# Palm-sized flip quadcopter

**Who and why**
- A toy importer sells ready-to-fly sets to discount and toy chains, and renegotiates its price with them every year.
- Beginners aged 8 and up want a four-rotor drone that flies and flips in a living room.
- This is a cheap gift product. Unit cost matters most, then flight time.

**Goals**
- 200,000 a year.
- Hover, steer and flip indoors, in dry rooms.
- 4.2 minutes of flight per charge, at 3.7 V nominal and a mean draw of 5.3 W.
- Control across a large room, 15 m.
- The pilot can tell front from rear in dim light.

**Size and mass**
- With propellers fitted, it fits a packaging cavity of 80 × 80 × 35 mm.
- 15 g at most, ready to fly.

**Handling**
- Standing on the floor, it survives a hand leaning on its top: 50 N straight down.
- It stands on furniture without scratching it.
- A child can change a propeller with bare fingers.
- The battery cannot be reached without a tool (toy safety, EN IEC 62115).

**Must work with**
- The set's 2.4 GHz transmitter.
- The set's USB charging lead: 5 V, 0.1 A, two-pin JST SH plug, 1.0 mm pitch.

**Maker**
- A toy moulder with hand-assembly benches.
- Its tools open and shut in one straight line, without side-moving parts.
- Wires are joined by hand, so every extra joint costs labour.

The designer's answer:

## What 80 mm and 15 g allow

I design for 12 g, so each rotor carries 12 × 9.81 / 4 = 29 mN in hover. A flip needs clearly more thrust than weight. On the ground, the 50 N hand puts 12.5 N into each of four legs.

Four rotors in a square, with 3 mm between the tips, could be 38 mm across on a 41 mm pitch, 79 mm in all. I take 34 mm on a 37 mm pitch, 71 mm in all. The larger rotor would cut the ideal lifting power by 11% (34/38), but it lengthens the lever from the middle to each leg from 26.2 to 29.0 mm. That is where the hand load bends the arms.

| Choice | Taken | Alternative, and why it loses |
|---|---|---|
| Drive | propeller on the motor shaft | Gears suit a large, slow rotor. At the 38 mm limit the speed falls only to (34/38)² = 0.8, which a bare motor still suits. Gears would add a wheel, a shaft and bearings at each corner. |
| Structure | two shells | The circuit board as frame: an arm 3.8 × 0.6 mm and 13 mm long would see 12.5 × 13 / 0.228 = 710 MPa, far above FR4's strength. A thicker board would hold, but leaves the cell within reach. |
| Cell | in the belly, under the board | On top, a 7.5 mm cell and a 1 mm roof reach 24.8 mm, blade height. The cell's corners lie 11.3 mm from the middle, and the blades sweep in to 9.2 mm. |
| Closing | four screws from below | Snap hooks save the screws, but may open without a tool. |

## Four small motors on one small cell

Each motor is a coreless 6 × 12 mm unit with 0.62 mN·m/A and 2.1 Ω. Its own friction takes about 0.2 A.

| State | Speed | Torque | Current per motor |
|---|---|---|---|
| Hover | 25,000 rpm | 0.14 mN·m | 0.43 A |
| Full power | 34,000 rpm | 0.25 mN·m | 0.6 A |
| Start of a flip | – | 0.45 mN·m | 0.96 A |

- **Voltage:** full power needs 3560 rad/s × 0.00062 + 0.6 × 2.1 = 3.5 V. A 3.7 V cell leaves 0.2 V for its own sag, wiring and switches. At 2.5 A that allows 80 mΩ in all, which is still to be measured.
- **Thrust:** I estimate 1.8 times the weight at full power, to be measured on a stand.
- **Energy:** hover takes 2.5 V × 0.43 A × 4 = 4.3 W, or about 4.7 W with the electronics. The cell holds 3.7 × 0.1 = 0.37 Wh.
- **Current:** the 100 mAh, 30C cell gives 3 A continuously against 2.5 A at full power, but a fresh cell is asked for 2.9 A, too close to call before a bench run. It gives 6 A for 10 s against 3.9 A in a flip.
- **Blocked rotors:** four would draw 4 × 3.7 / 2.1 = 7 A, so the controller limits the sum to 4 A.

The slide switch is rated at 0.3 A. It therefore only commands a transistor, which carries the motor current.

## Holding a motor without glue

Each motor stands on a shoulder 7.7 mm above the floor, in a pod with a 6.05 mm bore. Eight crush ribs at 5.9 mm grip it, so can tolerances are taken up by the ribs and not by the thin wall. The upper shell's collar has a ledge 0.2 mm above the can, which keeps the motor captive.

Copper loss in hover is 0.43² × 2.1 = 0.39 W per motor. Four slots, 7 mm high, open each pod to the air. A funnel on the inner side takes the two leads and sets the motor's angle.

The pod wall is about 0.7 mm, down to 0.5 mm above the slots, and the collar's is 0.6 mm at its thinnest. More would add mass and put a wider obstacle under the rotor.

## Propellers that a child can change

The 0.8 mm shaft enters a 0.9 mm bore, where three flats at 0.75 mm grip it over 1.5 mm. The flats yield, and the hub is not stretched. I expect 11 to 18 N to push one on or pull it off.

The hub's 2.0 mm stem dips into a 2.6 mm hole in the collar. This leaves 0.3 mm all round, and 0.8 mm between hub and collar top.

Diagonal rotors turn alike so that their torques cancel, which calls for two hands. Moulding each hand in black and in white marks front and rear without another tool.

## Materials and tools for 200,000 sets

| Piece | Material | Process | What it asks of the shape |
|---|---|---|---|
| Lower and upper shell | PP | injection moulding | 1 mm general walls, draft, everything open up or down |
| Propellers, two hands | PA6 | injection moulding | blades 0.7 mm thick near the hub, 0.4 mm at the tip |
| Feet | natural rubber | compression moulding | parting line at the shoulder; the barb stretches out of the mould |
| Cell pad | foam tape | die cutting | flat, rounded corners |
| Flight board | FR4, 0.6 mm | etched, routed, parts placed on both faces | inside corners rounded for the router |
| Motors, cell, lamp, switch, socket, screws | – | bought | – |

ABS is stiffer, but does not fill the pod and collar walls on this maker's machines; PP does. PP also takes up no water, so the motor seats keep their size. PP in turn does not fill the blades here, so those are nylon, conditioned before fitting.

The pod slots face sideways, yet the tool has no side-moving parts. The two mould halves meet inside each slot on a 3° cone: one half forms the outer part, the other the inner part.

## One board, clamped between the shells

Pillars in the lower shell carry the board at 15.65 mm. Their 1 mm pins pass through it into posts of the upper shell, which press on its top. The board's four arms reach toward the motors, so each lead ends directly on a pad.

The motor leads pass the screws in two lanes below the seam. A guard between the lanes keeps them clear of the descending screw boss.

The headlight sits in the seam at the nose, with its legs flat on the board. Position lamps shine through slots in the upper arms. The charge socket sits in a cradle under the canopy, with 0.8 mm cheeks that take the plug's side forces. The antenna is a 30 mm wire, a quarter wave at 2.44 GHz, laid under the canopy away from the cell.

## Bench order and repair

1. Solder lamp, switch and socket to the board, then the antenna and motor leads, and last the cell, switched off.
2. Snap the feet into the legs.
3. Lay in the cell, stick on the pad and lower the board onto its pins.
4. Push in the motors, drawing their leads into the lanes.
5. Fit the upper shell and drive four 1.2 × 3 mm screws.
6. Press on the propellers.

For repair, the propellers come off first, because their hubs do not pass through the collars. A new motor needs two solder joints.

## Check against the brief

| Target | Verdict |
|---|---|
| 80 × 80 × 35 mm | Met: 71 × 71 × 27.3 mm over the propeller discs |
| 15 g | Met by calculation: 12 g design figure; my tally of pieces is nearer 13 g, to be weighed |
| 4.2 min at 3.7 V, 5.3 W | Missed by calculation: at 5.3 W it uses the whole 0.37 Wh, with nothing left for the capacity that a cell loses at high current; at the 4.7 W estimated for 12 g it uses 89%, and 13 g takes more. A larger cell, with its bed and mass, must be worked out before release |
| Hover, steer and flip | To be tested |
| 50 N on top | Missed if the load lasts: the arms beside the screws reach PP's long-term limit at an estimated 33 N. A short push on the canopy should hold. A flat hand meets the propeller hubs first. Both are to be tested. Before release the arms must be made deeper beside the screws, for clearly more than 50 / 33 = 1.52 times their section modulus, as the 33 N is an estimate; the depth is still to be worked out, and its mass will cost some flight time. The model still has the shallower arms |
| No scratches | Met: only rubber touches the floor; the belly is 6 mm up |
| Propeller change by hand | To be tested, 11 to 18 N expected |
| Cell behind a tool | Met: four sunk screws; the full safety standard is to be tested |
| Front and rear in dim light | To be tested: headlight, position lamps, black front propellers |
| 15 m control with the set's transmitter | To be tested |
| Charging lead | Plug met: two-pin JST SH socket. Charging through the board's 0.1 A charger is to be tested |
| Straight-opening tools | Met: all hollows in the shells open up or down, and the pod slots shut off on the 3° cone |
| Low unit cost | Not costed: pieces, tools and labour must be priced before release |
| 200,000 a year | Not shown: mould cavities and bench hours are to be worked out |

Two weak spots stay open. The cooling slots also let in hair and dust; if trials show that these stop a motor, the slots must be narrowed. The feet carry the hand load on a narrow ring of rubber, 12.5 N on 2.5 mm² or about 5 N/mm², and will squash. Their shoulders must become wider, by how much is not worked out yet.

design.py (build123d, millimetres) builds the pieces and their assembly, and ends with product, the parts list, where each made piece names the folder of its shop programs. Its other words: bodies: what moves as one, the first standing still; joins: how the copies of a body hold; joints: a tree, each at 0 in the pose drawn; holds_by: the pair that keeps a setting, or hand, or load; stops: copies that meet at the end of a range; cables: drawn only; order: each copy with the way it comes from, and how far; show: about six seconds of the product at work; yearly: how many are made in a year; spec: the ratings, loads, sizes and flows of such a product; drives: what moves each axis; balances: it walks, flies, swims or balances.

FILE: design.py
"""Nano flip quadcopter. z up from the floor, the nose toward -y, the aircraft's left toward +x."""

import math
from bisect import bisect
from functools import cache
from itertools import accumulate, pairwise

from build123d import *


# Layout
MOTOR_PITCH = 37
SEAM = 16.5  # height of the joint between the shells
WALL = 1
DRAFT = 1
ROOT = 0.25  # radius of the inside corners
FIT, PLAY = 0.2, 0.1  # clearance of moulded pieces; of close seats and of bought parts
ARM = MOTOR_PITCH / math.sqrt(2)  # from the middle to a motor's axis
CORNERS = {"front left": -45, "front right": -135, "rear right": 135, "rear left": 45}  # bearing of each arm
CLOCKWISE = ("front left", "rear right")  # seen from above

# Level sections of the body. Each is a hull, a spine from nose to tail and four arms, blended:
# z, hull half width, hull half length, hull fullness, spine half width, nose, tail, arm reach, arm half width
SEAM_ROW = (SEAM, 10.6, 11.9, 4.1, 6.7, 14.1, 13.9, 28, 3.4)
CANOPY_ROWS = (
    SEAM_ROW,
    (17.2, 10.5, 11.6, 3.8, 6.7, 13.9, 13.8, 27.5, 3.3),
    (18, 10, 10.9, 3.5, 6.6, 13.4, 13.7, 26, 2.9),
    (18.6, 9.4, 10, 3.2, 6.5, 12.8, 13.6, 21, 2.6),
    (19.2, 8.6, 8.8, 2.8, 6.4, 11.9, 13.5, 16, 2.5),
    (19.7, 7.4, 7.2, 2.5, 6.2, 10.6, 13.2, 11.3, 2.4),
    (20.3, 4.8, 4.8, 2.2, 5.2, 8, 12.4, 5.8, 2),
    (20.6, 2.4, 2.4, 2, 3.2, 5, 10, 2.8, 1.4),
    (20.7, 1.2, 1.2, 2, 1.6, 2.5, 6.5, 1.3, 0.8),
)
BELLY_ROWS = (
    SEAM_ROW,
    (15.6, 10.5, 11.8, 4.3, 6.7, 13.9, 13.8, 27.5, 3.3),
    (14.6, 10.3, 11.6, 5, 6.6, 13, 13.2, 26, 2.9),
    (13.7, 10, 11.4, 6.2, 6.4, 11.8, 12, 19.5, 2.7),
    (13, 9.8, 11.3, 8, 6, 10.4, 10.6, 13.8, 2.6),
    (12, 9.6, 11.2, 11, 5, 8.5, 8.5, 11.5, 2.4),
    (10, 9.4, 11, 14, 4.5, 7, 7, 9, 2),
    (7.2, 9.3, 10.9, 14, 4.2, 6.3, 6.3, 8.3, 2),
    (6.1, 9.2, 10.8, 14, 4, 6, 6, 8, 2),
    (6, 8.2, 9.8, 14, 3.5, 5.5, 5.5, 7.5, 2),
)
BLEND = 12  # the higher, the tighter the blends between hull, spine and arms
NOSE_FULLNESS, TAIL_FULLNESS, ARM_FULLNESS = 2, 5, 3.5
SPINE_TAPER = 0.13  # the spine widens toward the tail
LIGHT_SLOT, LIGHT_AT = (2.8, 1.2), 16  # in the root of each arm, over its position lamp; placed from the motor's axis

# Motor: coreless 0612, 6 x 12 with its end cap, shaft 0.8; heights from the underside of its end cap
MOTOR_D, CAN_LENGTH, CAN_WALL, CAP_HEIGHT = 6, 11.2, 0.25, 0.8
NECK_D, NECK_HEIGHT = 2.2, 0.4
SHAFT_D, SHAFT_OUT = 0.8, 5
CAN_TOP = CAP_HEIGHT + CAN_LENGTH
TUBE_D, TUBE_FOOT, BUSH_D, BUSH_LENGTH, BUSH_PLAY = 1.8, 3.8, 1.5, 1.2, 0.04
MAGNET_D, MAGNET_FOOT, MAGNET_LENGTH = 4.2, 4.2, 6.8
WINDING_D, WINDING_WALL, WINDING_FOOT, WINDING_LENGTH, WINDING_DISC = 5.2, 0.35, 2.9, 8.3, 0.8
COMMUTATOR_D, COMMUTATOR_FOOT, CAP_SPIGOT, CAP_WELL_D = 1.4, 1.1, 1.4, 4
BRUSH = (2.4, 0.1, 0.7)
LEAD_D, LEAD_EXIT, LEAD_NOTCH, LEAD_BEND = 0.45, 2.3, 1.1, 1.4

# Pods and legs: (radius, z)
FOOT_D, FOOT_HEIGHT = 3, 1.4
STEM_D, STEM_GRIP, STEM_LENGTH, BARB_D, BARB_LENGTH = 2, 0.1, 1.4, 2.5, 1.1
LEG_END, LEG_TOP, LEG_EDGE = (1.95, FOOT_HEIGHT), (2.1, 6.2), 0.25
POD_FOOT, POD_TOP, SHOULDER_BLEND = (3.7, 7.2), (3.8, 14.7), 0.8
RIM_UNDER, RIM_BULGE, RIM = (4, POD_TOP[1]), (4.2, 15.5), (4.35, SEAM)
MOTOR_SEAT = 7.7  # height of the shoulder that the motor stands on, and of the slots' sills
MOTOR_GRIP, GRIP_LENGTH, POD_BORE, POD_MOUTH_D = 0.1, 2.9, (6.05, 6.2), 6.6
CRUSH_WIDTH, CRUSH_RAMP, CRUSH_SPREAD = 0.4, 0.6, 21  # two ribs on each stave, so many degrees from its middle
BARB_LEDGE = FOOT_HEIGHT + STEM_LENGTH
LEG_BORE, LEG_BORE_TOP, SEAT_INSIDE = ((BARB_D + PLAY) / 2, BARB_LEDGE), (1.35, 7.1), (1.9, MOTOR_SEAT)
SLOT_WIDTH, SLOT_INSIDE, SLOT_DRAFT = 1.8, 2.2, 0.6  # at the top, outside and inside the pod
SILL_RADIUS, SHUT_OFF = 3.1, 3  # the sills stand back, so that the mould's halves meet in the slots at this angle
WEB_EDGE, WEB_WIDTHS, WEB_CORNER = ((0.9, 5.5), (4.3, 7.7), (6.1, 15.2)), (2.9, 3.3), 1.2  # reach from the motor's axis, z; at foot and top
CHANNEL_EDGE, CHANNEL_WIDTHS = ((3.2, MOTOR_SEAT), (4, 8.8), (5.3, SEAM)), (1.5, 2.3)  # a funnel that takes the motor's leads and so clocks it

# Collars: (radius, z)
RIM_OVER, COLLAR_FOOT, COLLAR_TOP = (4.3, 16.95), (3.8, 17.45), (3.5, 21.4)
COLLAR_EDGE, COLLAR_BLEND, COLLAR_HOLE_D = 0.8, 0.7, 2.6
COLLAR_LEDGE = 0.45  # keeps the motor captive

# Screws and posts, placed from the motor's axis along the arm
SCREW_AT = 7.7
SCREW_D, SCREW_LENGTH, SCREW_HEAD_D, SCREW_HEAD_HEIGHT = 1.2, 3, 2.3, 1
SCREW_SEAT, SEAT_THICKNESS, SEAT_LENGTH = 14.7, 0.6, 4.4
BOSS_D, PILOT_D, CLEARANCE_D = 2.6, 0.95, 1.5
POST_AT, POST_D, PILLAR_D, PIN_D, PIN_TOP, POST_CORE = 12.8, 2.6, 2, 1, 17.1, 2
RIB = 0.7
GUARD_WIDTH, GUARD_CORNER, GUARD_GAP, GUARD_TOP = 3.1, 0.9, 1.5, SEAM - PLAY  # keeps the leads off the screw boss
LANE_WIDTH, LANE_FLARE = 0.6, (3.6, 6)  # a groove for one lead on each side of the guard; from where to where they spread
LANE_FLOOR = SCREW_SEAT + SEAT_THICKNESS

# Propeller. Blade sections: radius, half width, pitch angle, height, thickness
PROP_D = 34
HUB_D, HUB_FOOT, HUB_TOP, HUB_STEM_D, HUB_STEM_FOOT = 3.8, 22.2, 27.3, 2, 21
PROP_BORE, PROP_GRIP, PROP_GRIP_LENGTH = 0.9, 0.05, 1.5  # on and off with 11 to 18 N
BLADE_ROWS = ((1, 1.9, 40, 23.9, 1), (5, 2.3, 23, 24.1, 0.7), (9, 2.1, 16.5, 24.3, 0.55), (13, 1.65, 13, 24.5, 0.45), (17.2, 1, 10, 24.7, 0.4))
BLADE_EDGE = 0.2  # edges and tips are as thin as will fill
BLADE_PLAN = ((1.1, 1.4), (3, 1.8), (5.5, 2.1), (8, 2.05), (11, 1.8), (14, 1.4), (16, 0.9))  # radius, half chord

# Cell 751517, its bed in the belly's floor, and the foam sheet that covers it
CELL, CELL_EDGE = (15, 17, 7.5), 1.5
CELL_END = (13, 1.6, 4.5)  # folded tabs and protection strip
BED, BED_CORNER, BED_WALL, BED_SLOPE = (13.6, 18.9), 0.8, 0.8, 12
PAD, PAD_CORNER = (14, CELL[1], 1.5), 1.5
CELL_Y, CELL_Z = -CELL_END[1] / 2, BELLY_ROWS[-1][0] + BED_WALL

# Headlight: T-1 lamp, 3 mm with a 3.8 flange and legs at 2.54; they stay straight, and are soldered from 3 mm behind the flange
LAMP_D, LAMP_LENGTH, LAMP_FLANGE_D, LAMP_FLANGE, LAMP_TIP = 3, 5.2, 3.8, 1, -14.9
LAMP_LEG, LAMP_LEG_PITCH, LAMP_LEG_LENGTH, LAMP_STANDOFF = 0.5, 2.54, 4.2, 3
LAMP_Y = LAMP_TIP + LAMP_LENGTH

# Flight board; the headlight's legs lie on it
BOARD_THICKNESS, BOARD_WIDTH, BOARD_LENGTH = 0.6, 18.4, 19.8
BOARD_ARM_WIDTH, BOARD_ARM_REACH, BOARD_CORNER = 3.8, 16, 0.6
BOARD_TAIL, BOARD_NOTCH = (9.2, 13.6), (4.4, -9.3)  # width, y of the end
BOARD_TOP = SEAM - LAMP_LEG / 2
BOARD_Z = BOARD_TOP - BOARD_THICKNESS
MOTOR_PAD_AT, MOTOR_PAD_PITCH = 11.2, 2.2  # under the tip of each arm, from the motor's axis
CELL_PAD_X, CELL_PAD_Y, CELL_LEAD_D, CELL_LEAD_BEND = 4.6, 8.2, 0.7, 2.6
ANTENNA_D, ANTENNA_FOOT, ANTENNA_HOLE_D = 0.5, (8.2, -3.6), 0.5  # its clipped end lies beside the cell, not over it

# Tail: slide switch PCM12 under the board, its knob proud of board and shell; charge socket JST SH (2 pins, 1.0 pitch) on it, in a cradle
SWITCH, SWITCH_Y, SWITCH_TRAVEL, KNOB = (6.7, 2.6, 1.4), 11.7, 1.5, (1.3, 1.5, 0.8)
SLIDER = (3, 1.4, 1)
SOCKET, SOCKET_MOUTH, SOCKET_WELL, SOCKET_PITCH = (4, 4.25, 2.9), 13, (3.1, 3, 1.9), 1
CRADLE_WALL, CRADLE_FOOT, CRADLE_LEAD_IN = 0.8, 17, 0.3
WINDOW_FROM = 9.5

UP = (Align.CENTER, Align.CENTER, Align.MIN)
DOWN = (Align.CENTER, Align.CENTER, Align.MAX)
PODS = {name: Rot(0, 0, bearing) * Location((ARM, 0, 0), 180) for name, bearing in CORNERS.items()}  # x points inward


# ---------------------------------------------------------------- the sculpted body

def between(a, b, t):
    return tuple(u + (v - u) * t for u, v in zip(a, b))


def spaced(items, steps, count):
    """count + 1 items at even distances along a chain whose links are steps long."""
    run = [0, *accumulate(steps)]
    marks = [(min(bisect(run, s := run[-1] * k / count), len(steps)) - 1, s) for k in range(count + 1)]
    return [between(items[i], items[i + 1], (s - run[i]) / steps[i]) for i, s in marks]


def faired(rows):
    """The rows with the corners between them rounded off."""
    for _ in range(4):
        rows = [rows[0], *(between(a, b, t) for a, b in pairwise(rows) for t in (0.25, 0.75)), rows[-1]]
    return rows


def inset(rows, wall):
    """The rows of a shell's inner face."""
    depths = [abs(row[0] - SEAM) for row in rows]

    def row_at(depth):
        i = min(bisect(depths, depth), len(rows) - 1)
        return between(rows[i - 1], rows[i], (depth - depths[i - 1]) / (depths[i] - depths[i - 1]))

    inner = []
    for depth in (d * (1 - wall / depths[-1]) for d in depths):
        near = [(row_at(depth + wall * math.sin(t)), wall * math.cos(t)) for t in map(math.radians, range(0, 91, 3))]
        sizes = [min(row[i] - less for row, less in near) for i in range(len(SEAM_ROW))]
        inner.append((row_at(depth)[0], *sizes[1:3], row_at(depth + wall / 2)[3], *sizes[4:]))
    return inner


def oval(angle, along, across, fullness):
    """Radius of an ellipse (fullness 2) or of a fuller figure."""
    return (abs(math.cos(angle) / along) ** fullness + abs(math.sin(angle) / across) ** fullness) ** (-1 / fullness)


def contour(row, bearings):
    """Points on a level section of the body, at those bearings from its middle."""
    z, side, end, fullness, spine, nose, tail, reach, arm = row
    points = []
    for a in bearings:
        wide = spine * (1 + SPINE_TAPER * math.sin(a))
        radii = (oval(a, side, end, fullness),
                 oval(a, wide, tail, TAIL_FULLNESS) if a > 0 else oval(a, wide, nose, NOSE_FULLNESS),
                 oval(abs(a) - math.pi / 4, reach, arm, ARM_FULLNESS))
        r = sum(v ** BLEND for v in radii) ** (1 / BLEND)
        points.append((r * math.cos(a), r * math.sin(a), z))
    return points


@cache
def hull(rows, wall=0):
    """The body on one side of the seam, skinned over its sections; with a wall, the room in it."""
    rows = inset(faired(rows), wall) if wall else faired(rows)
    steps = [math.hypot(b[0] - a[0], b[1] - a[1], (b[7] - a[7]) / 3) for a, b in pairwise(rows)]
    fine = [math.radians(k / 4) for k in range(-360, 361)]
    lengths = [math.dist(p, q) for p, q in pairwise(contour(SEAM_ROW, fine))]
    bearings = [a for a, in spaced([(a,) for a in fine], lengths, 140)]
    left = Face.make_surface_from_array_of_points([contour(row, bearings) for row in spaced(rows, steps, 48)], tol=0.03, min_deg=3)
    sides = [left, left.mirror(Plane.YZ)]
    ends = [Face(Wire([side.edges().sort_by(Axis.Z)[end] for side in sides])) for end in (0, -1)]
    return Solid(Shell([*sides, *ends])).fix()


def corners(sketch, *points):
    """The vertices of a sketch that lie at those points."""
    return [sketch.vertices().sort_by_distance(point)[0] for point in points]


def turned(*points, rounded=()):
    """A half section for revolving about z: the points (radius, z), closed along the axis; rounded numbers those with a root radius."""
    with BuildSketch(Plane.XZ) as section:
        with BuildLine():
            Polyline((0, points[0][1]), *points, (0, points[-1][1]), close=True)
        make_face()
        if rounded:
            fillet(corners(section, *(points[k] for k in rounded)), ROOT)
    return section.sketch


def fin(edge, widths, corner):
    """A fin that reaches inward from a motor's axis to its edge (reach, z), widens from its foot to its top, and is rounded along that edge."""
    foot, top = edge[0][1], edge[-1][1]
    with BuildPart() as part:
        with BuildSketch(Plane.XZ):
            with BuildLine():
                Polyline((0, foot), *edge, (0, top), close=True)
            make_face()
        extrude(amount=widths[1], both=True)
        with BuildSketch(Plane.YZ):
            with BuildLine():
                Polyline((-widths[0] / 2, foot), (widths[0] / 2, foot), (widths[1] / 2, top), (-widths[1] / 2, top), close=True)
            make_face()
        extrude(amount=edge[-1][0] + corner, mode=Mode.INTERSECT)
        fillet([line for line in part.edges() if line.center().X > PLAY and foot + PLAY < line.center().Z < top - PLAY], corner)
    return part.part


def crush_ribs(grip_d, start, end, angles):
    """Ribs along a bore that yield to what is pressed in, so that the wall is not stretched; each has a ramp beyond its end."""
    tip, back = grip_d / 2, grip_d / 2 + 0.15
    with BuildPart() as ribs:
        for angle in angles:
            with BuildSketch(Plane.XZ.rotated((0, 0, angle))):
                with BuildLine():
                    Polyline((tip, start), (tip, end), (back, end + math.copysign(CRUSH_RAMP, end - start)), (back, start), close=True)
                make_face()
            extrude(amount=CRUSH_WIDTH / 2, both=True)
    return ribs.part


def lamp_seat():
    """The hole in the nose, and room behind it for the headlight's flange."""
    with BuildPart() as seat:
        with BuildSketch(Plane.XZ.offset(-LAMP_Y)):
            with Locations((0, SEAM)):
                Circle((LAMP_D + FIT) / 2)
        extrude(amount=LAMP_LENGTH)
        with BuildSketch(Plane.XZ.offset(-LAMP_Y)):
            with Locations((0, SEAM)):
                Circle((LAMP_FLANGE_D + FIT) / 2)
        extrude(amount=LAMP_FLANGE + FIT, both=True)
        fillet(seat.edges().filter_by(GeomType.CIRCLE).group_by(SortBy.RADIUS)[-1], ROOT)
    return seat.part


def tail_window(width, start, level):
    """A notch from y = start out through the tail. It is width wide at that level, and opens toward the seam."""
    with BuildPart() as window:
        with BuildSketch(Plane.XY.offset(level)):
            with Locations((0, start)):
                Rectangle(width, 7, align=(Align.CENTER, Align.MIN))
        extrude(amount=SEAM - level, taper=-DRAFT)
        fillet(window.edges().group_by(Axis.Z)[-1 if level > SEAM else 0].filter_by(Axis.Y), ROOT)
    return window.part


# ---------------------------------------------------------------- lower shell

def pod():
    """Leg, motor pod and rim, with the web that hides the leads."""
    with BuildPart() as part:
        with BuildSketch(Plane.XZ) as section:
            with BuildLine():
                Polyline(RIM, (0, SEAM), (0, FOOT_HEIGHT), LEG_END, LEG_TOP, POD_FOOT, POD_TOP, RIM_UNDER)
                ThreePointArc(RIM_UNDER, RIM_BULGE, RIM)
            make_face()
            fillet(corners(section, LEG_TOP, POD_FOOT), SHOULDER_BLEND)
            fillet(corners(section, LEG_END), LEG_EDGE)
        revolve(axis=Axis.Z)
        add(fin(WEB_EDGE, WEB_WIDTHS, WEB_CORNER))
    return part.part


def shut_off():
    """The cone on which the slots pass from the outside of the mould to its core; above them it runs on inside the rim."""
    slope = math.tan(math.radians(SHUT_OFF))
    foot, lintel = ((SILL_RADIUS + slope * (z - MOTOR_SEAT), z) for z in (LEG_TOP[1], POD_TOP[1]))
    with BuildPart() as cone:
        revolve(turned(foot, lintel, (lintel[0] + 0.03, SEAM)), Axis.Z)
    return cone.part


def pod_slots():
    """The outer part of the four slots, which opens downward."""
    with BuildPart() as slots:
        for angle in (45, -45):
            with BuildSketch(Plane.XY.offset(POD_TOP[1])):
                Rectangle(2 * RIM[0], SLOT_WIDTH, rotation=angle)
            extrude(amount=LEG_TOP[1] - POD_TOP[1], taper=-SLOT_DRAFT)
        add(shut_off(), mode=Mode.SUBTRACT)
    return slots.part


def pod_room():
    """Ribbed motor seat, hollow leg with the ledge for the foot's barb, the inner part of the slots, and the channel for the leads."""
    with BuildPart() as room:
        for angle in (45, -45):
            with BuildSketch(Plane.XY.offset(SEAM)):
                Rectangle(2 * RIM[0], SLOT_INSIDE, rotation=angle)
            extrude(amount=MOTOR_SEAT - SEAM, taper=SLOT_DRAFT)
        add(shut_off(), mode=Mode.INTERSECT)
        revolve(turned(LEG_BORE, LEG_BORE_TOP, SEAT_INSIDE, (POD_BORE[0] / 2, MOTOR_SEAT), (POD_BORE[1] / 2, RIM_BULGE[1]), (POD_MOUTH_D / 2, SEAM), rounded=(1,)), Axis.Z)
        angles = [stave + side * CRUSH_SPREAD for stave in range(0, 360, 90) for side in (1, -1)]
        add(crush_ribs(MOTOR_D - MOTOR_GRIP, MOTOR_SEAT, MOTOR_SEAT + GRIP_LENGTH, angles), mode=Mode.SUBTRACT)
        add(fin(CHANNEL_EDGE, CHANNEL_WIDTHS, ROOT))
    return room.part


def arm_fittings():
    """What stands in one lower arm: the screw's seat, the pillar under the board, and a rib between them."""
    with BuildPart() as part:
        with Locations((SCREW_AT, 0, LANE_FLOOR)):
            Box(SEAT_LENGTH, 8, 3, align=DOWN)
        with Locations((POST_AT, 0, BOARD_Z)):
            Box(POST_AT - SCREW_AT - SEAT_LENGTH / 2, RIB, 3, align=(Align.MAX, Align.CENTER, Align.MAX))
            Cone(PILLAR_D / 2 + 0.1, PILLAR_D / 2, 4, align=DOWN)
    return part.part


def lead_lanes():
    """The floor on which a motor's two leads part, pass the screw and reach the underside of the board."""
    side, end = GUARD_WIDTH / 2 + LANE_WIDTH, SCREW_AT + SEAT_LENGTH / 2
    with BuildPart() as lanes:
        with BuildSketch(Plane.XY.offset(LANE_FLOOR)):
            with BuildLine():
                Polyline((LANE_FLARE[0], 0), (LANE_FLARE[0], 1), (LANE_FLARE[1], side), (end, side), (end, 0))
                mirror(about=Plane.XZ)
            make_face()
        extrude(amount=SEAM - LANE_FLOOR, taper=-DRAFT)
    return lanes.part


def boss_guard():
    """Two cheeks between the lanes; the upper shell's boss goes down between them, out of the leads' reach."""
    with BuildPart() as guard:
        with BuildSketch(Plane.XY.offset(LANE_FLOOR)):
            with Locations((SCREW_AT, 0)):
                RectangleRounded(SEAT_LENGTH, GUARD_WIDTH, GUARD_CORNER)
        extrude(amount=GUARD_TOP - LANE_FLOOR, taper=DRAFT)
        with Locations((SCREW_AT, 0, LANE_FLOOR)):
            Cone((BOSS_D + FIT) / 2, (BOSS_D + FIT) / 2 + 0.1, SEAM - LANE_FLOOR, align=UP, mode=Mode.SUBTRACT)
            Box(GUARD_GAP, 2 * GUARD_WIDTH, SEAM - LANE_FLOOR, align=UP, mode=Mode.SUBTRACT)
    return guard.part


@cache
def lower_skin():
    with BuildPart() as skin:
        add(hull(BELLY_ROWS))
        with Locations(*PODS.values()):
            add(pod())
    return skin.part


@cache
def lower_room():
    """All that is hollow in the lower shell and opens upward. The belly's smooth walls flare toward the seam and lead the cell to its bed."""
    with BuildPart() as room:
        add(hull(BELLY_ROWS, WALL))
        with Locations(*PODS.values()):
            add(arm_fittings(), mode=Mode.SUBTRACT)
            add(lead_lanes())
            add(boss_guard(), mode=Mode.SUBTRACT)
            add(pod_room())
        with BuildSketch(Plane.XY.offset(CELL_Z)):
            RectangleRounded(*BED, BED_CORNER)
        extrude(amount=1.2, taper=-BED_SLOPE)
        add(lamp_seat())
        add(tail_window(SWITCH[0] + 2 * FIT, WINDOW_FROM, BOARD_Z - SWITCH[2] - PLAY))
        add(tail_window(BOARD_TAIL[0] + 2 * FIT, WINDOW_FROM - FIT, BOARD_Z - 2 * FIT))
    return room.part


@cache
def lower_holes():
    """What opens downward: the slots, the sunk screw holes, and the throats for the feet, which lead through into the hollow legs."""
    head, throat = (SCREW_HEAD_D + FIT) / 2, (STEM_D - STEM_GRIP) / 2
    with BuildPart() as one:
        revolve(turned((throat + 0.25, FOOT_HEIGHT), (throat, FOOT_HEIGHT + 0.35), (throat, BARB_LEDGE)), Axis.Z)
        add(pod_slots())
        with Locations((SCREW_AT, 0, SCREW_SEAT)):
            Cone(head + 0.15, head, 2, align=DOWN)
            Cylinder(CLEARANCE_D / 2, SEAT_THICKNESS, align=UP)
    with BuildPart() as holes:
        with Locations(*PODS.values()):
            add(one.part)
    return holes.part


def lower_pins():
    """The pins on the pillars, which locate board and upper shell"""
    with BuildPart() as pins:
        with Locations(*(place * Pos(POST_AT, 0, BOARD_Z) for place in PODS.values())):
            Cylinder(PIN_D / 2, PIN_TOP - BOARD_Z, align=UP)
        chamfer(pins.edges().group_by(Axis.Z)[-1], 0.15)
    return pins.part


@cache
def make_lower_shell():
    with BuildPart() as shell:
        add(lower_skin())
        add(lower_room(), mode=Mode.SUBTRACT)
        add(lower_holes(), mode=Mode.SUBTRACT)
        add(lower_pins())
    return shell.part


# ---------------------------------------------------------------- upper shell

def collar():
    with BuildPart() as part:
        with BuildSketch(Plane.XZ) as section:
            with BuildLine():
                Polyline((0, SEAM), RIM, RIM_OVER, COLLAR_FOOT, COLLAR_TOP, (0, COLLAR_TOP[1]), close=True)
            make_face()
            fillet(corners(section, RIM_OVER, COLLAR_FOOT), COLLAR_BLEND)
            fillet(corners(section, COLLAR_TOP), COLLAR_EDGE)
        revolve(axis=Axis.Z)
    return part.part


def collar_room():
    """Seat over the motor's top, with a lead-in, and the hole for the propeller's stem."""
    bore, ledge, roof = (MOTOR_D + PLAY) / 2, MOTOR_SEAT + CAN_TOP + FIT, COLLAR_TOP[1] - WALL
    with BuildPart() as room:
        revolve(turned((POD_MOUTH_D / 2, SEAM), (bore, COLLAR_FOOT[1]), (bore, ledge - 0.3), (bore - 0.3, ledge), (bore - COLLAR_LEDGE, ledge),
                       (bore - COLLAR_LEDGE - 0.1, roof), (COLLAR_HOLE_D / 2, roof), (COLLAR_HOLE_D / 2, COLLAR_TOP[1]), rounded=(2, 5)), Axis.Z)
    return room.part


def socket_cradle():
    """A block under the canopy; the socket's notch leaves of it a cheek on each side and a rib behind, which take the plug's forces."""
    with BuildPart() as block:
        with BuildSketch(Plane.XY.offset(CRADLE_FOOT)):
            with Locations((0, SOCKET_MOUTH - SOCKET[1] - PLAY - CRADLE_WALL)):
                RectangleRounded(SOCKET[0] + 2 * (PLAY + CRADLE_WALL), 7, CRADLE_WALL, align=(Align.CENTER, Align.MIN))
        extrude(amount=4, taper=-DRAFT)
    return block.part


def socket_notch():
    """The socket's room in the cradle, with a lead-in all round."""
    back, width = SOCKET_MOUTH - SOCKET[1] - PLAY, SOCKET[0] + 2 * PLAY
    with BuildPart() as notch:
        with BuildSketch(Plane.XY.offset(CRADLE_FOOT + 2 * CRADLE_LEAD_IN)):
            with Locations((0, back)):
                Rectangle(width, 7, align=(Align.CENTER, Align.MIN))
        extrude(amount=SEAM - CRADLE_FOOT - 2 * CRADLE_LEAD_IN, taper=-math.degrees(math.atan(0.5)))
        add(tail_window(width, back, BOARD_TOP + SOCKET[2] + PLAY))
    return notch.part


@cache
def upper_skin():
    with BuildPart() as skin:
        add(hull(CANOPY_ROWS))
        with Locations(*PODS.values()):
            add(collar())
    return skin.part


@cache
def upper_holes():
    """The slots through which the position lamps and the charge lamp shine; they open upward."""
    with BuildPart() as slot:
        with BuildSketch(Plane.XY.offset(COLLAR_FOOT[1])):
            with Locations((LIGHT_AT, 0)):
                SlotOverall(*LIGHT_SLOT)
        extrude(amount=3, taper=-DRAFT)
    with BuildPart() as slots:
        with Locations(*PODS.values()):
            add(slot.part)
    return slots.part


@cache
def upper_room():
    """All that is hollow in the upper shell and opens downward."""
    with BuildPart() as room:
        add(hull(CANOPY_ROWS, WALL))
        # screw bosses, the posts that press on the board, and a rib between them
        with Locations(*PODS.values()):
            with Locations((SCREW_AT, 0, SEAM)):
                Box(POST_AT - SCREW_AT, RIB, 3, align=(Align.MIN, Align.CENTER, Align.MIN), mode=Mode.SUBTRACT)
                Cylinder(BOSS_D / 2, 3, align=UP, mode=Mode.SUBTRACT)
                Cylinder(PILOT_D / 2, SCREW_SEAT + SCREW_LENGTH + 0.5 - SEAM, align=UP)
            with Locations((POST_AT, 0, SEAM)):
                Cone(POST_D / 2, POST_D / 2 + 0.06, 3, align=UP, mode=Mode.SUBTRACT)
                Cylinder((PIN_D + FIT) / 2, POST_CORE, align=UP)
            add(collar_room())
        add(lamp_seat())
        add(socket_cradle(), mode=Mode.SUBTRACT)
        add(socket_notch())
    return room.part


def upper_spigots():
    """What reaches past the seam: the ends of the screw bosses, and of the posts that clamp the board"""
    with BuildPart() as ends:
        with Locations((SCREW_AT, 0, LANE_FLOOR)):
            Cylinder(BOSS_D / 2, SEAM - LANE_FLOOR, align=UP)
            Hole(PILOT_D / 2)
        chamfer(ends.edges().group_by(Axis.Z)[0], 0.12)
        with Locations((POST_AT, 0, BOARD_TOP)):
            Cylinder(POST_D / 2, SEAM - BOARD_TOP, align=UP)
            Hole((PIN_D + FIT) / 2)
    with BuildPart() as spigots:
        with Locations(*PODS.values()):
            add(ends.part)
    return spigots.part


@cache
def make_upper_shell():
    with BuildPart() as shell:
        add(upper_skin())
        add(upper_room(), mode=Mode.SUBTRACT)
        add(upper_holes(), mode=Mode.SUBTRACT)
        add(upper_spigots())
    return shell.part


# ---------------------------------------------------------------- propellers and feet

def blade_section(radius, half, pitch, height, thickness):
    """An arched back over a flat face; the leading edge is the high one, toward +y."""
    rise, edge = half * math.tan(math.radians(pitch)), BLADE_EDGE / 2
    with BuildSketch(Plane.YZ.offset(radius)) as section:
        with BuildLine():
            Polyline((-half, height - rise + edge), (-half, height - rise - edge), (half, height + rise - edge), (half, height + rise + edge))
            Spline((half, height + rise + edge), (0, height + thickness - edge), (-half, height - rise + edge))
        make_face()
    return section.sketch


@cache
def propeller_blank():
    """The anticlockwise propeller without its bore."""
    with BuildPart() as blade:
        loft([blade_section(*row) for row in BLADE_ROWS])
        with BuildSketch():
            with BuildLine():
                plan = Spline(*BLADE_PLAN, (PROP_D / 2, 0), *((r, -half) for r, half in reversed(BLADE_PLAN)))
                Line(plan @ 0, plan @ 1)
            make_face()
        extrude(amount=HUB_TOP, mode=Mode.INTERSECT)
    r = HUB_D / 2
    with BuildPart() as prop:
        with BuildSketch(Plane.XZ):
            with BuildLine():
                Polyline((0, HUB_TOP), (0, HUB_STEM_FOOT), (HUB_STEM_D / 2, HUB_STEM_FOOT), (HUB_STEM_D / 2, HUB_FOOT), (r, HUB_FOOT + 0.2), (r, HUB_TOP - r))
                RadiusArc((r, HUB_TOP - r), (0, HUB_TOP), -r)
            make_face()
        revolve(axis=Axis.Z)
        with PolarLocations(0, 2):
            add(blade.part)
    return prop.part


def propeller_bore():
    """Three flats grip the 0.8 motor shaft, whose tip stops on the floor."""
    r, floor = PROP_BORE / 2, MOTOR_SEAT + CAN_TOP + SHAFT_OUT
    with BuildPart() as bore:
        revolve(turned((r + 0.1, HUB_STEM_FOOT), (r, HUB_STEM_FOOT + 0.3), (r, floor)), Axis.Z)
        add(crush_ribs(SHAFT_D - PROP_GRIP, floor, floor - PROP_GRIP_LENGTH, (0, 120, 240)), mode=Mode.SUBTRACT)
    return bore.part


@cache
def make_propeller_ccw():
    with BuildPart() as prop:
        add(propeller_blank())
        add(propeller_bore(), mode=Mode.SUBTRACT)
    return prop.part


@cache
def make_propeller_cw():
    with BuildPart() as prop:
        add(make_propeller_ccw())
        mirror(about=Plane.XZ, mode=Mode.REPLACE)
    return prop.part


def make_foot():
    """A dome on a stem, whose barb springs out over the ledge in the leg."""
    top = BARB_LEDGE + BARB_LENGTH
    with BuildPart() as foot:
        with BuildSketch(Plane.XZ):
            with BuildLine():
                Polyline((FOOT_D / 2, FOOT_HEIGHT), (STEM_D / 2, FOOT_HEIGHT), (STEM_D / 2, BARB_LEDGE), (BARB_D / 2, BARB_LEDGE),
                         (BARB_D / 2, BARB_LEDGE + 0.25), (STEM_D / 2 - 0.3, top), (0, top), (0, 0))
                TangentArc((0, 0), (FOOT_D / 2, FOOT_HEIGHT), tangent=(1, 0))
            make_face()
        revolve(axis=Axis.Z)
    return foot.part


# ---------------------------------------------------------------- board and pad

def board_outline():
    with BuildSketch() as outline:
        Rectangle(BOARD_WIDTH, BOARD_LENGTH)
        for angle in (45, -45):
            Rectangle(2 * BOARD_ARM_REACH, BOARD_ARM_WIDTH, rotation=angle)
        Rectangle(*BOARD_TAIL, align=(Align.CENTER, Align.MIN))
        with Locations((0, BOARD_NOTCH[1])):
            Rectangle(BOARD_NOTCH[0], 3, align=(Align.CENTER, Align.MAX), mode=Mode.SUBTRACT)
        mouth = corners(outline, *((side * BOARD_NOTCH[0] / 2, -BOARD_LENGTH / 2) for side in (1, -1)))
        fillet([corner for corner in outline.vertices() if corner not in mouth], BOARD_CORNER)
    return outline.sketch


def make_flight_board():
    with BuildPart() as board:
        extrude(board_outline(), BOARD_THICKNESS)
        with Locations(*(place * Pos(POST_AT, 0) for place in PODS.values())):
            Hole((PIN_D + FIT) / 2)
        with Locations((0, CELL_PAD_Y)), GridLocations(2 * CELL_PAD_X, 0, 2, 1):
            Hole((CELL_LEAD_D + PLAY) / 2)
        with Locations(ANTENNA_FOOT):
            Hole(ANTENNA_HOLE_D / 2)
    return board.part


def make_cell_pad():
    with BuildPart() as pad:
        with BuildSketch():
            RectangleRounded(*PAD[:2], PAD_CORNER)
        extrude(amount=PAD[2])
    return pad.part


# ---------------------------------------------------------------- bought parts

def sleeve(outside, inside, foot, length):
    with BuildPart() as part:
        with BuildSketch(Plane.XY.offset(foot)):
            Circle(outside / 2)
            Circle(inside / 2, mode=Mode.SUBTRACT)
        extrude(amount=length)
    return part.part


def make_motor_can():
    """Drawn steel can, with the tube in its neck that carries magnet and bushes."""
    with BuildPart() as can:
        revolve(turned((MOTOR_D / 2, CAP_HEIGHT), (MOTOR_D / 2, CAN_TOP - 0.25), (MOTOR_D / 2 - 0.25, CAN_TOP), (NECK_D / 2, CAN_TOP), (NECK_D / 2, CAN_TOP + NECK_HEIGHT)), Axis.Z)
        add(sleeve(MOTOR_D - 2 * CAN_WALL, TUBE_D, CAP_HEIGHT, CAN_LENGTH - CAN_WALL), mode=Mode.SUBTRACT)
        Cylinder(TUBE_D / 2, TUBE_FOOT, align=UP, mode=Mode.SUBTRACT)
        Hole(BUSH_D / 2)
    return can.part


def make_motor_magnet():
    return sleeve(MAGNET_D, TUBE_D, MAGNET_FOOT, MAGNET_LENGTH)


def make_motor_bush():
    return sleeve(BUSH_D, SHAFT_D + BUSH_PLAY, 0, BUSH_LENGTH)


def make_motor_end_cap():
    with BuildPart() as cap:
        revolve(turned((MOTOR_D / 2 - 0.25, 0), (MOTOR_D / 2 - 0.05, 0.2), (MOTOR_D / 2 - 0.05, CAP_HEIGHT), (MOTOR_D / 2 - CAN_WALL, CAP_HEIGHT),
                       (MOTOR_D / 2 - CAN_WALL, CAP_HEIGHT + CAP_SPIGOT)), Axis.Z)
        with Locations((0, 0, COMMUTATOR_FOOT - PLAY)):
            Cylinder(CAP_WELL_D / 2, CAP_SPIGOT, align=UP, mode=Mode.SUBTRACT)
        with Locations((LEAD_EXIT, 0)):  # notch where the leads come out
            Box(1, LEAD_NOTCH, CAP_HEIGHT, align=(Align.MIN, Align.CENTER, Align.MIN), mode=Mode.SUBTRACT)
    return cap.part


def make_motor_brush():
    with BuildPart() as brush:
        with Locations((0, COMMUTATOR_D / 2, COMMUTATOR_FOOT + 0.3)):
            Box(*BRUSH, align=(Align.CENTER, Align.MIN, Align.MIN))
        with Locations((BRUSH[0] / 2, COMMUTATOR_D / 2, COMMUTATOR_FOOT - PLAY)):  # terminal post
            Box(0.4, 0.3, 0.4 + BRUSH[2], align=Align.MIN)
    return brush.part


def make_motor_shaft():
    with BuildPart() as shaft:
        tip = CAN_TOP + SHAFT_OUT
        revolve(turned((SHAFT_D / 2, COMMUTATOR_FOOT), (SHAFT_D / 2, tip - 0.1), (SHAFT_D / 2 - 0.1, tip)), Axis.Z)
    return shaft.part


def make_motor_winding():
    """The cup-shaped coil on its hub disc."""
    with BuildPart() as cup:
        add(sleeve(WINDING_D, SHAFT_D, WINDING_FOOT, WINDING_LENGTH))
        with Locations((0, 0, WINDING_FOOT + WINDING_DISC)):
            Cylinder(WINDING_D / 2 - WINDING_WALL, WINDING_LENGTH, align=UP, mode=Mode.SUBTRACT)
    return cup.part


def make_motor_commutator():
    return sleeve(COMMUTATOR_D, SHAFT_D, COMMUTATOR_FOOT, WINDING_FOOT - COMMUTATOR_FOOT)


def make_cell():
    with BuildPart() as cell:
        Box(*CELL, align=UP)
        fillet(cell.edges().filter_by(Axis.Y), CELL_EDGE)
        with Locations((0, CELL[1] / 2, 1)):
            Box(*CELL_END, align=(Align.CENTER, Align.MIN, Align.MIN))
    return cell.part


def make_headlight():
    """Along -y from the back of its flange."""
    with BuildPart() as lamp:
        with BuildSketch(Plane.XZ):
            Circle(LAMP_D / 2)
        extrude(amount=LAMP_LENGTH - LAMP_D / 2)
        with Locations((0, LAMP_D / 2 - LAMP_LENGTH)):
            Sphere(LAMP_D / 2, rotation=(90, 0, 0))
        with BuildSketch(Plane.XZ):
            Circle(LAMP_FLANGE_D / 2)
        extrude(amount=LAMP_FLANGE)
        with BuildSketch(Plane.XZ):
            with GridLocations(LAMP_LEG_PITCH, 0, 2, 1):
                Rectangle(LAMP_LEG, LAMP_LEG)
        extrude(amount=-LAMP_LEG_LENGTH)
    return lamp.part


def make_switch_case():
    """Hangs under z = 0, its knob toward +y."""
    with BuildPart() as case:
        Box(*SWITCH, align=DOWN)
        with Locations((0, 0, -SWITCH[2] / 2)):
            Box(SLIDER[0] + SWITCH_TRAVEL, SLIDER[1] + PLAY, SLIDER[2] + PLAY, mode=Mode.SUBTRACT)
            Box(KNOB[0] + SWITCH_TRAVEL + PLAY, SWITCH[1], KNOB[2] + PLAY, align=(Align.CENTER, Align.MIN, Align.CENTER), mode=Mode.SUBTRACT)
    return case.part


def make_switch_knob():
    with BuildPart() as knob:
        Box(*SLIDER)
        Box(KNOB[0], SWITCH[1] / 2 + KNOB[1], KNOB[2], align=(Align.CENTER, Align.MIN, Align.CENTER))
    return knob.part


def make_charge_socket():
    """Stands on z = 0, its mouth at y = 0."""
    back = (Align.CENTER, Align.MAX, Align.CENTER)
    with BuildPart() as socket:
        with Locations((0, 0, SOCKET[2] / 2)):
            Box(*SOCKET, align=back)
            Box(*SOCKET_WELL, align=back, mode=Mode.SUBTRACT)
        with Locations((0, -1, SOCKET[2] / 2)), GridLocations(SOCKET_PITCH, 0, 2, 1):
            Box(0.2, SOCKET_WELL[1], 0.5, align=back)
    return socket.part


def make_screw():
    """Cross-recessed pan head for plastics; the shank points to -z."""
    r = SCREW_HEAD_D / 2
    with BuildPart() as screw:
        revolve(turned((0.1, -SCREW_LENGTH), (SCREW_D / 2, 0.8 * SCREW_D - SCREW_LENGTH), (SCREW_D / 2, 0), (r, 0), (r, SCREW_HEAD_HEIGHT)), Axis.Z)
        fillet(screw.edges().filter_by(GeomType.CIRCLE).sort_by(Axis.Z)[-1], 0.4)
        for angle in (0, 90):
            with BuildSketch(Plane.XY.offset(SCREW_HEAD_HEIGHT)):
                Rectangle(1.3, 0.3, rotation=angle)
            extrude(amount=-0.5, mode=Mode.SUBTRACT)
    return screw.part

# ---------------------------------------------------------------- assembly

MOTORS = [place * Pos(0, 0, MOTOR_SEAT) for place in PODS.values()]
AXES = {name: Pos(place.position) for name, place in PODS.items()}

if __name__ == "__main__":
    cw, ccw = make_propeller_cw(), make_propeller_ccw()
    can, magnet, bush, cap, brush = make_motor_can(), make_motor_magnet(), make_motor_bush(), make_motor_end_cap(), make_motor_brush()
    shaft, winding, commutator = make_motor_shaft(), make_motor_winding(), make_motor_commutator()
    foot, screw = make_foot(), make_screw()
    assembly = Compound(children=[
        Location() * make_lower_shell(),  # Lower shell-1
        Location() * make_upper_shell(),  # Upper shell-1
        AXES["front left"] * cw,  # Black propeller CW-1
        AXES["front right"] * ccw,  # Black propeller CCW-1
        AXES["rear right"] * cw,  # White propeller CW-1
        AXES["rear left"] * ccw,  # White propeller CCW-1
        *[place * foot for place in PODS.values()],  # Foot
        *[place * can for place in MOTORS],  # Motor can
        *[place * magnet for place in MOTORS],  # Motor magnet
        *[place * Pos(0, 0, z) * bush for z in (TUBE_FOOT, CAN_TOP + NECK_HEIGHT - BUSH_LENGTH) for place in MOTORS],  # Motor bush
        *[place * cap for place in MOTORS],  # Motor end cap
        *[place * Rot(0, 0, angle) * brush for angle in (0, 180) for place in MOTORS],  # Motor brush
        *[place * shaft for place in MOTORS],  # Motor shaft
        *[place * winding for place in MOTORS],  # Motor winding
        *[place * commutator for place in MOTORS],  # Motor commutator
        Pos(0, CELL_Y, CELL_Z) * make_cell(),  # Cell-1
        Pos(0, CELL_Y, CELL_Z + CELL[2]) * make_cell_pad(),  # Cell pad-1
        Pos(0, 0, BOARD_Z) * make_flight_board(),  # Flight board-1
        Pos(0, LAMP_Y, SEAM) * make_headlight(),  # Headlight-1
        Pos(0, SWITCH_Y, BOARD_Z) * make_switch_case(),  # Switch case-1
        Pos(SWITCH_TRAVEL / 2, SWITCH_Y, BOARD_Z - SWITCH[2] / 2) * make_switch_knob(),  # Switch knob-1
        Pos(0, SOCKET_MOUTH, BOARD_TOP) * make_charge_socket(),  # Charge socket-1
        *[place * Pos(SCREW_AT, 0, SCREW_SEAT) * Rot(180, 0, 0) * screw for place in PODS.values()],  # Screw
    ])


# ---------------------------------------------------------------- product

def bend_up(start, level, radius):
    """Where a lead that turns from level to upright is half way round: (along, height)."""
    return start + radius * math.sin(math.pi / 4), level + radius * (1 - math.cos(math.pi / 4))


def motor_lead(corner, side, colour):
    """From the end cap up the pod's web, through its lane past the screw, to its pad under the board; nowhere does it rise to the seam."""
    low, level, near = MOTOR_SEAT + LEAD_D / 2 + 0.03, LANE_FLOOR + LEAD_D / 2 + 0.03, LEAD_D / 2 + 0.03
    lane, upright = (GUARD_WIDTH + LANE_WIDTH) / 2, LEAD_EXIT + LEAD_BEND
    along, height = bend_up(LEAD_EXIT, low, LEAD_BEND)
    way = (((LEAD_EXIT, near, low), (1, 0, 0)),
           ((along, near, height), (1, 0, 1)),
           ((upright, near, low + LEAD_BEND), (0, 0, 1)),
           ((upright, near, LANE_FLOOR - 1.4), (0, 0, 1)),
           ((upright + 0.4, 0.55, LANE_FLOOR - 0.1), (1, 0.8, 1.5)),
           ((upright + 1.4, 1.3, level + 0.2), (1, 0.7, 0.1)),
           ((SCREW_AT - 1, lane, level), (1, 0, 0)),
           ((SCREW_AT + 1.4, lane, level), (1, 0, 0)),
           ((MOTOR_PAD_AT, MOTOR_PAD_PITCH / 2, BOARD_Z - LEAD_D / 2), (1, -0.6, 0)))
    turn = Rot(*PODS[corner].orientation)
    return {"d": LEAD_D, "finish": f"{colour} plastic",
            "through": [["airframe", (PODS[corner] * Pos(x, side * y, z)).position, (turn * Pos(u, side * v, w)).position] for (x, y, z), (u, v, w) in way]}


def cell_lead(side, colour):
    """Along the cell's tab end and up into its hole in the board; it is long enough to lay the cell in first, with the board tipped up."""
    lane, level, turn = CELL[1] / 2 + CELL_END[1] / 2 + CELL_Y - side * 0.4, CELL_Z + 1 + CELL_END[2] + CELL_LEAD_D / 2, CELL_PAD_X - CELL_LEAD_BEND
    along, height = bend_up(turn, level, CELL_LEAD_BEND)
    return {"d": CELL_LEAD_D, "finish": f"{colour} plastic",
            "through": [["airframe", [-side * CELL_PAD_X, lane, level], [side, 0, 0]],
                        ["airframe", [side * turn, lane, level], [side, 0, 0]],
                        ["airframe", [side * along, (lane + CELL_PAD_Y) / 2, height], [side, 0, 1]],
                        ["airframe", [side * CELL_PAD_X, CELL_PAD_Y, BOARD_Z], [0, 0, 1]]]}


def antenna():
    """A quarter wave at 2.44 GHz: 30 mm of stiff insulated wire, which rises from the board and lies along the canopy, away from the cell"""
    x, y = ANTENNA_FOOT
    way = (((x, y, BOARD_TOP), (0, 0, 1)),
           ((x - 0.5, y, 17.9), (-1, 0, 1.1)),
           ((x - 2.2, y - 0.2, 18.8), (-1, -0.2, 0.2)),
           ((0, y - 1.8, 19.1), (-1, 0, 0)),
           ((-4.6, y + 2.6, 19), (0, 1, 0)),
           ((-4.6, 11.2, 18.7), (0, 1, 0)))
    return {"d": ANTENNA_D, "finish": "grey plastic", "through": [["airframe", list(point), list(heading)] for point, heading in way]}


MOTOR = "coreless DC motor 0612, 3.7 V 2.2 W, 50000 rpm unloaded"
SLIDE_SWITCH = "slide switch PCM12 without pegs, 6 V 0.3 A"
NUMBERS = {name: k for k, name in enumerate(CORNERS, 1)}
PROPELLERS = dict(zip(CORNERS, ("Black propeller CW-1", "Black propeller CCW-1", "White propeller CW-1", "White propeller CCW-1")))
ROTORS = {name: [f"Motor {part}-{k}" for part in ("shaft", "winding", "commutator")] for name, k in NUMBERS.items()}
STATORS = {name: [*(f"Motor {part}-{k}" for part in ("can", "magnet", "end cap", "bush", "brush")), f"Motor bush-{k + 4}", f"Motor brush-{k + 4}"] for name, k in NUMBERS.items()}
ABOVE, BELOW = [0, 0, 1], [0, 0, -1]

product = {
    "name": "Nano flip quadcopter",
    "yearly": 200000,
    "pieces": {
        # The shells are high-impact PP, which takes up no water. ABS, the other usual resin for the shells,
        # would not fill the thin walls that the motors leave to pods and collars
        # The propellers are nylon, conditioned before they are pressed on; PP would not fill their thin blades
        "Lower shell": {"folder": "lower_shell", "material": "PP", "finish": "#e4e7f0 plastic"},
        "Upper shell": {"folder": "upper_shell", "material": "PP", "finish": "#e4e7f0 plastic"},
        "Black propeller CW": {"folder": "propeller_cw", "material": "PA6", "finish": "black plastic"},
        "Black propeller CCW": {"folder": "propeller_ccw", "material": "PA6", "finish": "black plastic"},
        "White propeller CW": {"folder": "propeller_cw", "material": "PA6", "finish": "white plastic"},
        "White propeller CCW": {"folder": "propeller_ccw", "material": "PA6", "finish": "white plastic"},
        "Foot": {"folder": "foot", "material": "rubber NR", "finish": "black rubber"},
        "Cell pad": {"folder": "cell_pad", "material": "foam", "finish": "dark grey foam"},  # polyethylene foam tape, adhesive on the cell's side
        "Flight board": {"folder": "flight_board", "material": "FR4", "finish": "green plastic"},
        "Motor can": {"bought": MOTOR, "material": "steel", "finish": "nickel", "grams": 0.47},
        "Motor magnet": {"bought": MOTOR, "material": "neodymium magnet", "finish": "nickel", "grams": 0.5},
        "Motor bush": {"bought": MOTOR, "material": "sintered bronze", "finish": "bronze", "grams": 0.01},
        "Motor end cap": {"bought": MOTOR, "material": "PBT", "finish": "black plastic", "grams": 0.04},
        "Motor brush": {"bought": MOTOR, "material": "phosphor bronze", "finish": "brass", "grams": 0.002},
        "Motor shaft": {"bought": MOTOR, "material": "stainless steel 420", "finish": "steel", "grams": 0.06},
        "Motor winding": {"bought": MOTOR, "material": "copper", "finish": "copper", "grams": 0.19},
        "Motor commutator": {"bought": MOTOR, "material": "copper", "finish": "brass", "grams": 0.01},
        "Cell": {"bought": "lithium-polymer cell 751517, 3.7 V 100 mAh 30C (60C for 10 s), with protection circuit (trips at 6 A) and PTC thermistor in its tab end", "finish": "aluminium", "grams": 2.8},
        "Headlight": {"bought": "white LED 3 mm, 3 V 20 mA", "material": "epoxy", "finish": "clear", "grams": 0.08},
        "Switch case": {"bought": SLIDE_SWITCH, "finish": "nickel", "grams": 0.06},
        "Switch knob": {"bought": SLIDE_SWITCH, "finish": "black plastic", "grams": 0.01},
        "Charge socket": {"bought": "socket JST SM02B-SRSS-TB, 2 pins, 1 A", "material": "PA6", "finish": "#e8e0c8 plastic", "grams": 0.05},
        "Screw": {"bought": f"TAPPING {SCREW_D}x{SCREW_LENGTH}"},
    },
    "bodies": {"airframe": ["Lower shell-1"], **{f"{name} rotor": [*ROTORS[name], PROPELLERS[name]] for name in CORNERS}, "knob": ["Switch knob-1"]},
    "joins": [
        *([f"Foot-{k}", "Lower shell-1", "snap"] for k in NUMBERS.values()),
        *([f"Motor can-{k}", "Lower shell-1", "press"] for k in NUMBERS.values()),
        *([PROPELLERS[name], f"Motor shaft-{k}", "press"] for name, k in NUMBERS.items()),
        *([part, "Flight board-1", "solder"] for part in ("Headlight-1", "Switch case-1", "Charge socket-1")),
        ["Cell pad-1", "Cell-1", "glue"],
    ],
    "joints": [
        *({"name": name, "type": "hinge", "on": "airframe", "moves": f"{name} rotor", "at": (AXES[name] * Pos(0, 0, MOTOR_SEAT + CAN_TOP)).position,
           "axis": BELOW if name in CLOCKWISE else ABOVE} for name in CORNERS),
        {"name": "power", "type": "slide", "on": "airframe", "moves": "knob", "at": [SWITCH_TRAVEL / 2, SWITCH_Y, BOARD_Z - SWITCH[2] / 2], "axis": [1, 0, 0],
         "range": [-SWITCH_TRAVEL, 0], "holds_by": ["Switch knob-1", "Switch case-1"]},  # on at 0
    ],
    "stops": [{"joint": "power", "at": at, "between": ["Switch knob-1", "Switch case-1"]} for at in (-SWITCH_TRAVEL, 0)],
    # Direct drives, 0.62 mN m/A and 2.1 ohm. Hover: 25000 rpm, 0.14 mN m. Full power: 34000 rpm, 0.25 mN m, and a thrust of 1.8 times the weight.
    # The peak is a full-throttle step from hover, as at the start of a flip.
    "drives": [{"joint": name, "by": [f"Motor can-{k}", f"Motor shaft-{k}"], "rated": 0.00025, "peak": 0.00045, "speed": 300000, "brake": False} for name, k in NUMBERS.items()],
    "balances": True,
    # Rails
    #   VUSB   5 V, 0.1 A: from the set's USB lead through the charge socket J2 to the charger U5, which fills the cell to 4.2 V.
    #          The lamp D10 burns until the cell is full. Such toys usually have charger and lamp in the lead; here they are on the board
    #   VCELL  3.7 V (4.2 fresh): the cell, 3 A lasting and 6 A for 10 s, by its red and black leads to J1; the return passes the shunt R20.
    #   VBAT   3.7 V, 2.5 A at full power (2.9 A on a fresh cell), 3.9 A for 0.1 s in a flip: VCELL through the load switch Q5 (12 A).
    #          The slide switch SW1 turns Q5 on; off, it cuts all drives, and so does the USB lead while it is plugged in.
    #   +3V0   3.0 V, 30 mA: regulator U4, for controller U1, gyro U2 and radio U3.
    # Motors, each 0.6 A at full power, 0.96 A at the peak and 1.8 A blocked, with a freewheel diode and a gate pull-down
    #   front left   Q1 (5 A), red and blue leads to J3       front right  Q2 (5 A), white and black leads to J4
    #   rear right   Q3 (5 A), red and blue leads to J5       rear left    Q4 (5 A), white and black leads to J6
    # The controller reads the shunt at each motor's staggered pulse: it holds the sum to 4 A, and stops all four when one draws 1.3 A for 0.2 s.
    # Gyro and accelerometer U2 on I2C, radio U3 on SPI with its wire antenna at J7, cell voltage on an analogue input;
    # the position lamps and the headlight hang on VBAT and the controller sinks them.
    "cables": [
        *(motor_lead(name, side, colour) for name in CORNERS for side, colour in zip((1, -1), ("red", "blue") if name in CLOCKWISE else ("white", "black"))),
        cell_lead(1, "red"),
        cell_lead(-1, "black"),
        antenna(),
    ],
    "order": [
        {"put": ["Lower shell-1"]},
        {"put": [f"Foot-{k}" for k in NUMBERS.values()], "from": BELOW, "travel": 6},
        {"group": "board", "steps": [
            {"put": ["Flight board-1"]},
            {"put": ["Charge socket-1"], "from": ABOVE, "travel": 5},
            {"put": ["Switch case-1", "Switch knob-1"], "from": BELOW, "travel": 5},
            {"put": ["Headlight-1"], "from": ABOVE, "travel": 6},
        ]},
        # All leads are soldered on the bench, as in all such toys: antenna and motors first, the cell last and with the switch off.
        # Cell, board and motors then go in one after another, on the length of their leads.
        {"put": ["Cell-1"], "from": ABOVE, "travel": 12},
        {"put": ["Cell pad-1"], "from": ABOVE, "travel": 5},
        {"put": ["@board"], "from": ABOVE, "travel": 8},
        *({"put": [*STATORS[name], *ROTORS[name]], "from": ABOVE, "travel": 14} for name in CORNERS),  # each draws its leads into their lanes
        {"put": ["Upper shell-1"], "from": ABOVE, "travel": 14},
        {"put": [f"Screw-{k}" for k in NUMBERS.values()], "from": BELOW, "travel": 18},
        {"put": list(PROPELLERS.values()), "from": ABOVE, "travel": 8},
    ],
    "show": [
        {"move": {"power": -SWITCH_TRAVEL}, "seconds": 0.3},
        {"move": {"power": 0}, "seconds": 0.4},
        {"light": True, "seconds": 0.4},
        *({"move": {name: 360 * n for name, n in zip(CORNERS, turns)}, "seconds": 1, "steady": True}
          for turns in ((1, 1, 1, 1), (4, 4, 4, 4), (8, 6, 6, 8), (10, 8, 10, 12), (14, 10, 14, 14))),
    ],
    "spec": {"size": [MOTOR_PITCH + PROP_D, MOTOR_PITCH + 2 * RIM[0], HUB_TOP], "grams": 12, "volts": 3.7, "watts": 5.3, "run_hours": 0.07,
             "loads": [{"on": "Upper shell-1", "newtons": 50, "way": BELOW, "at": [0, 0, CANOPY_ROWS[-1][0]]}]},  # a hand leaning on the canopy
}
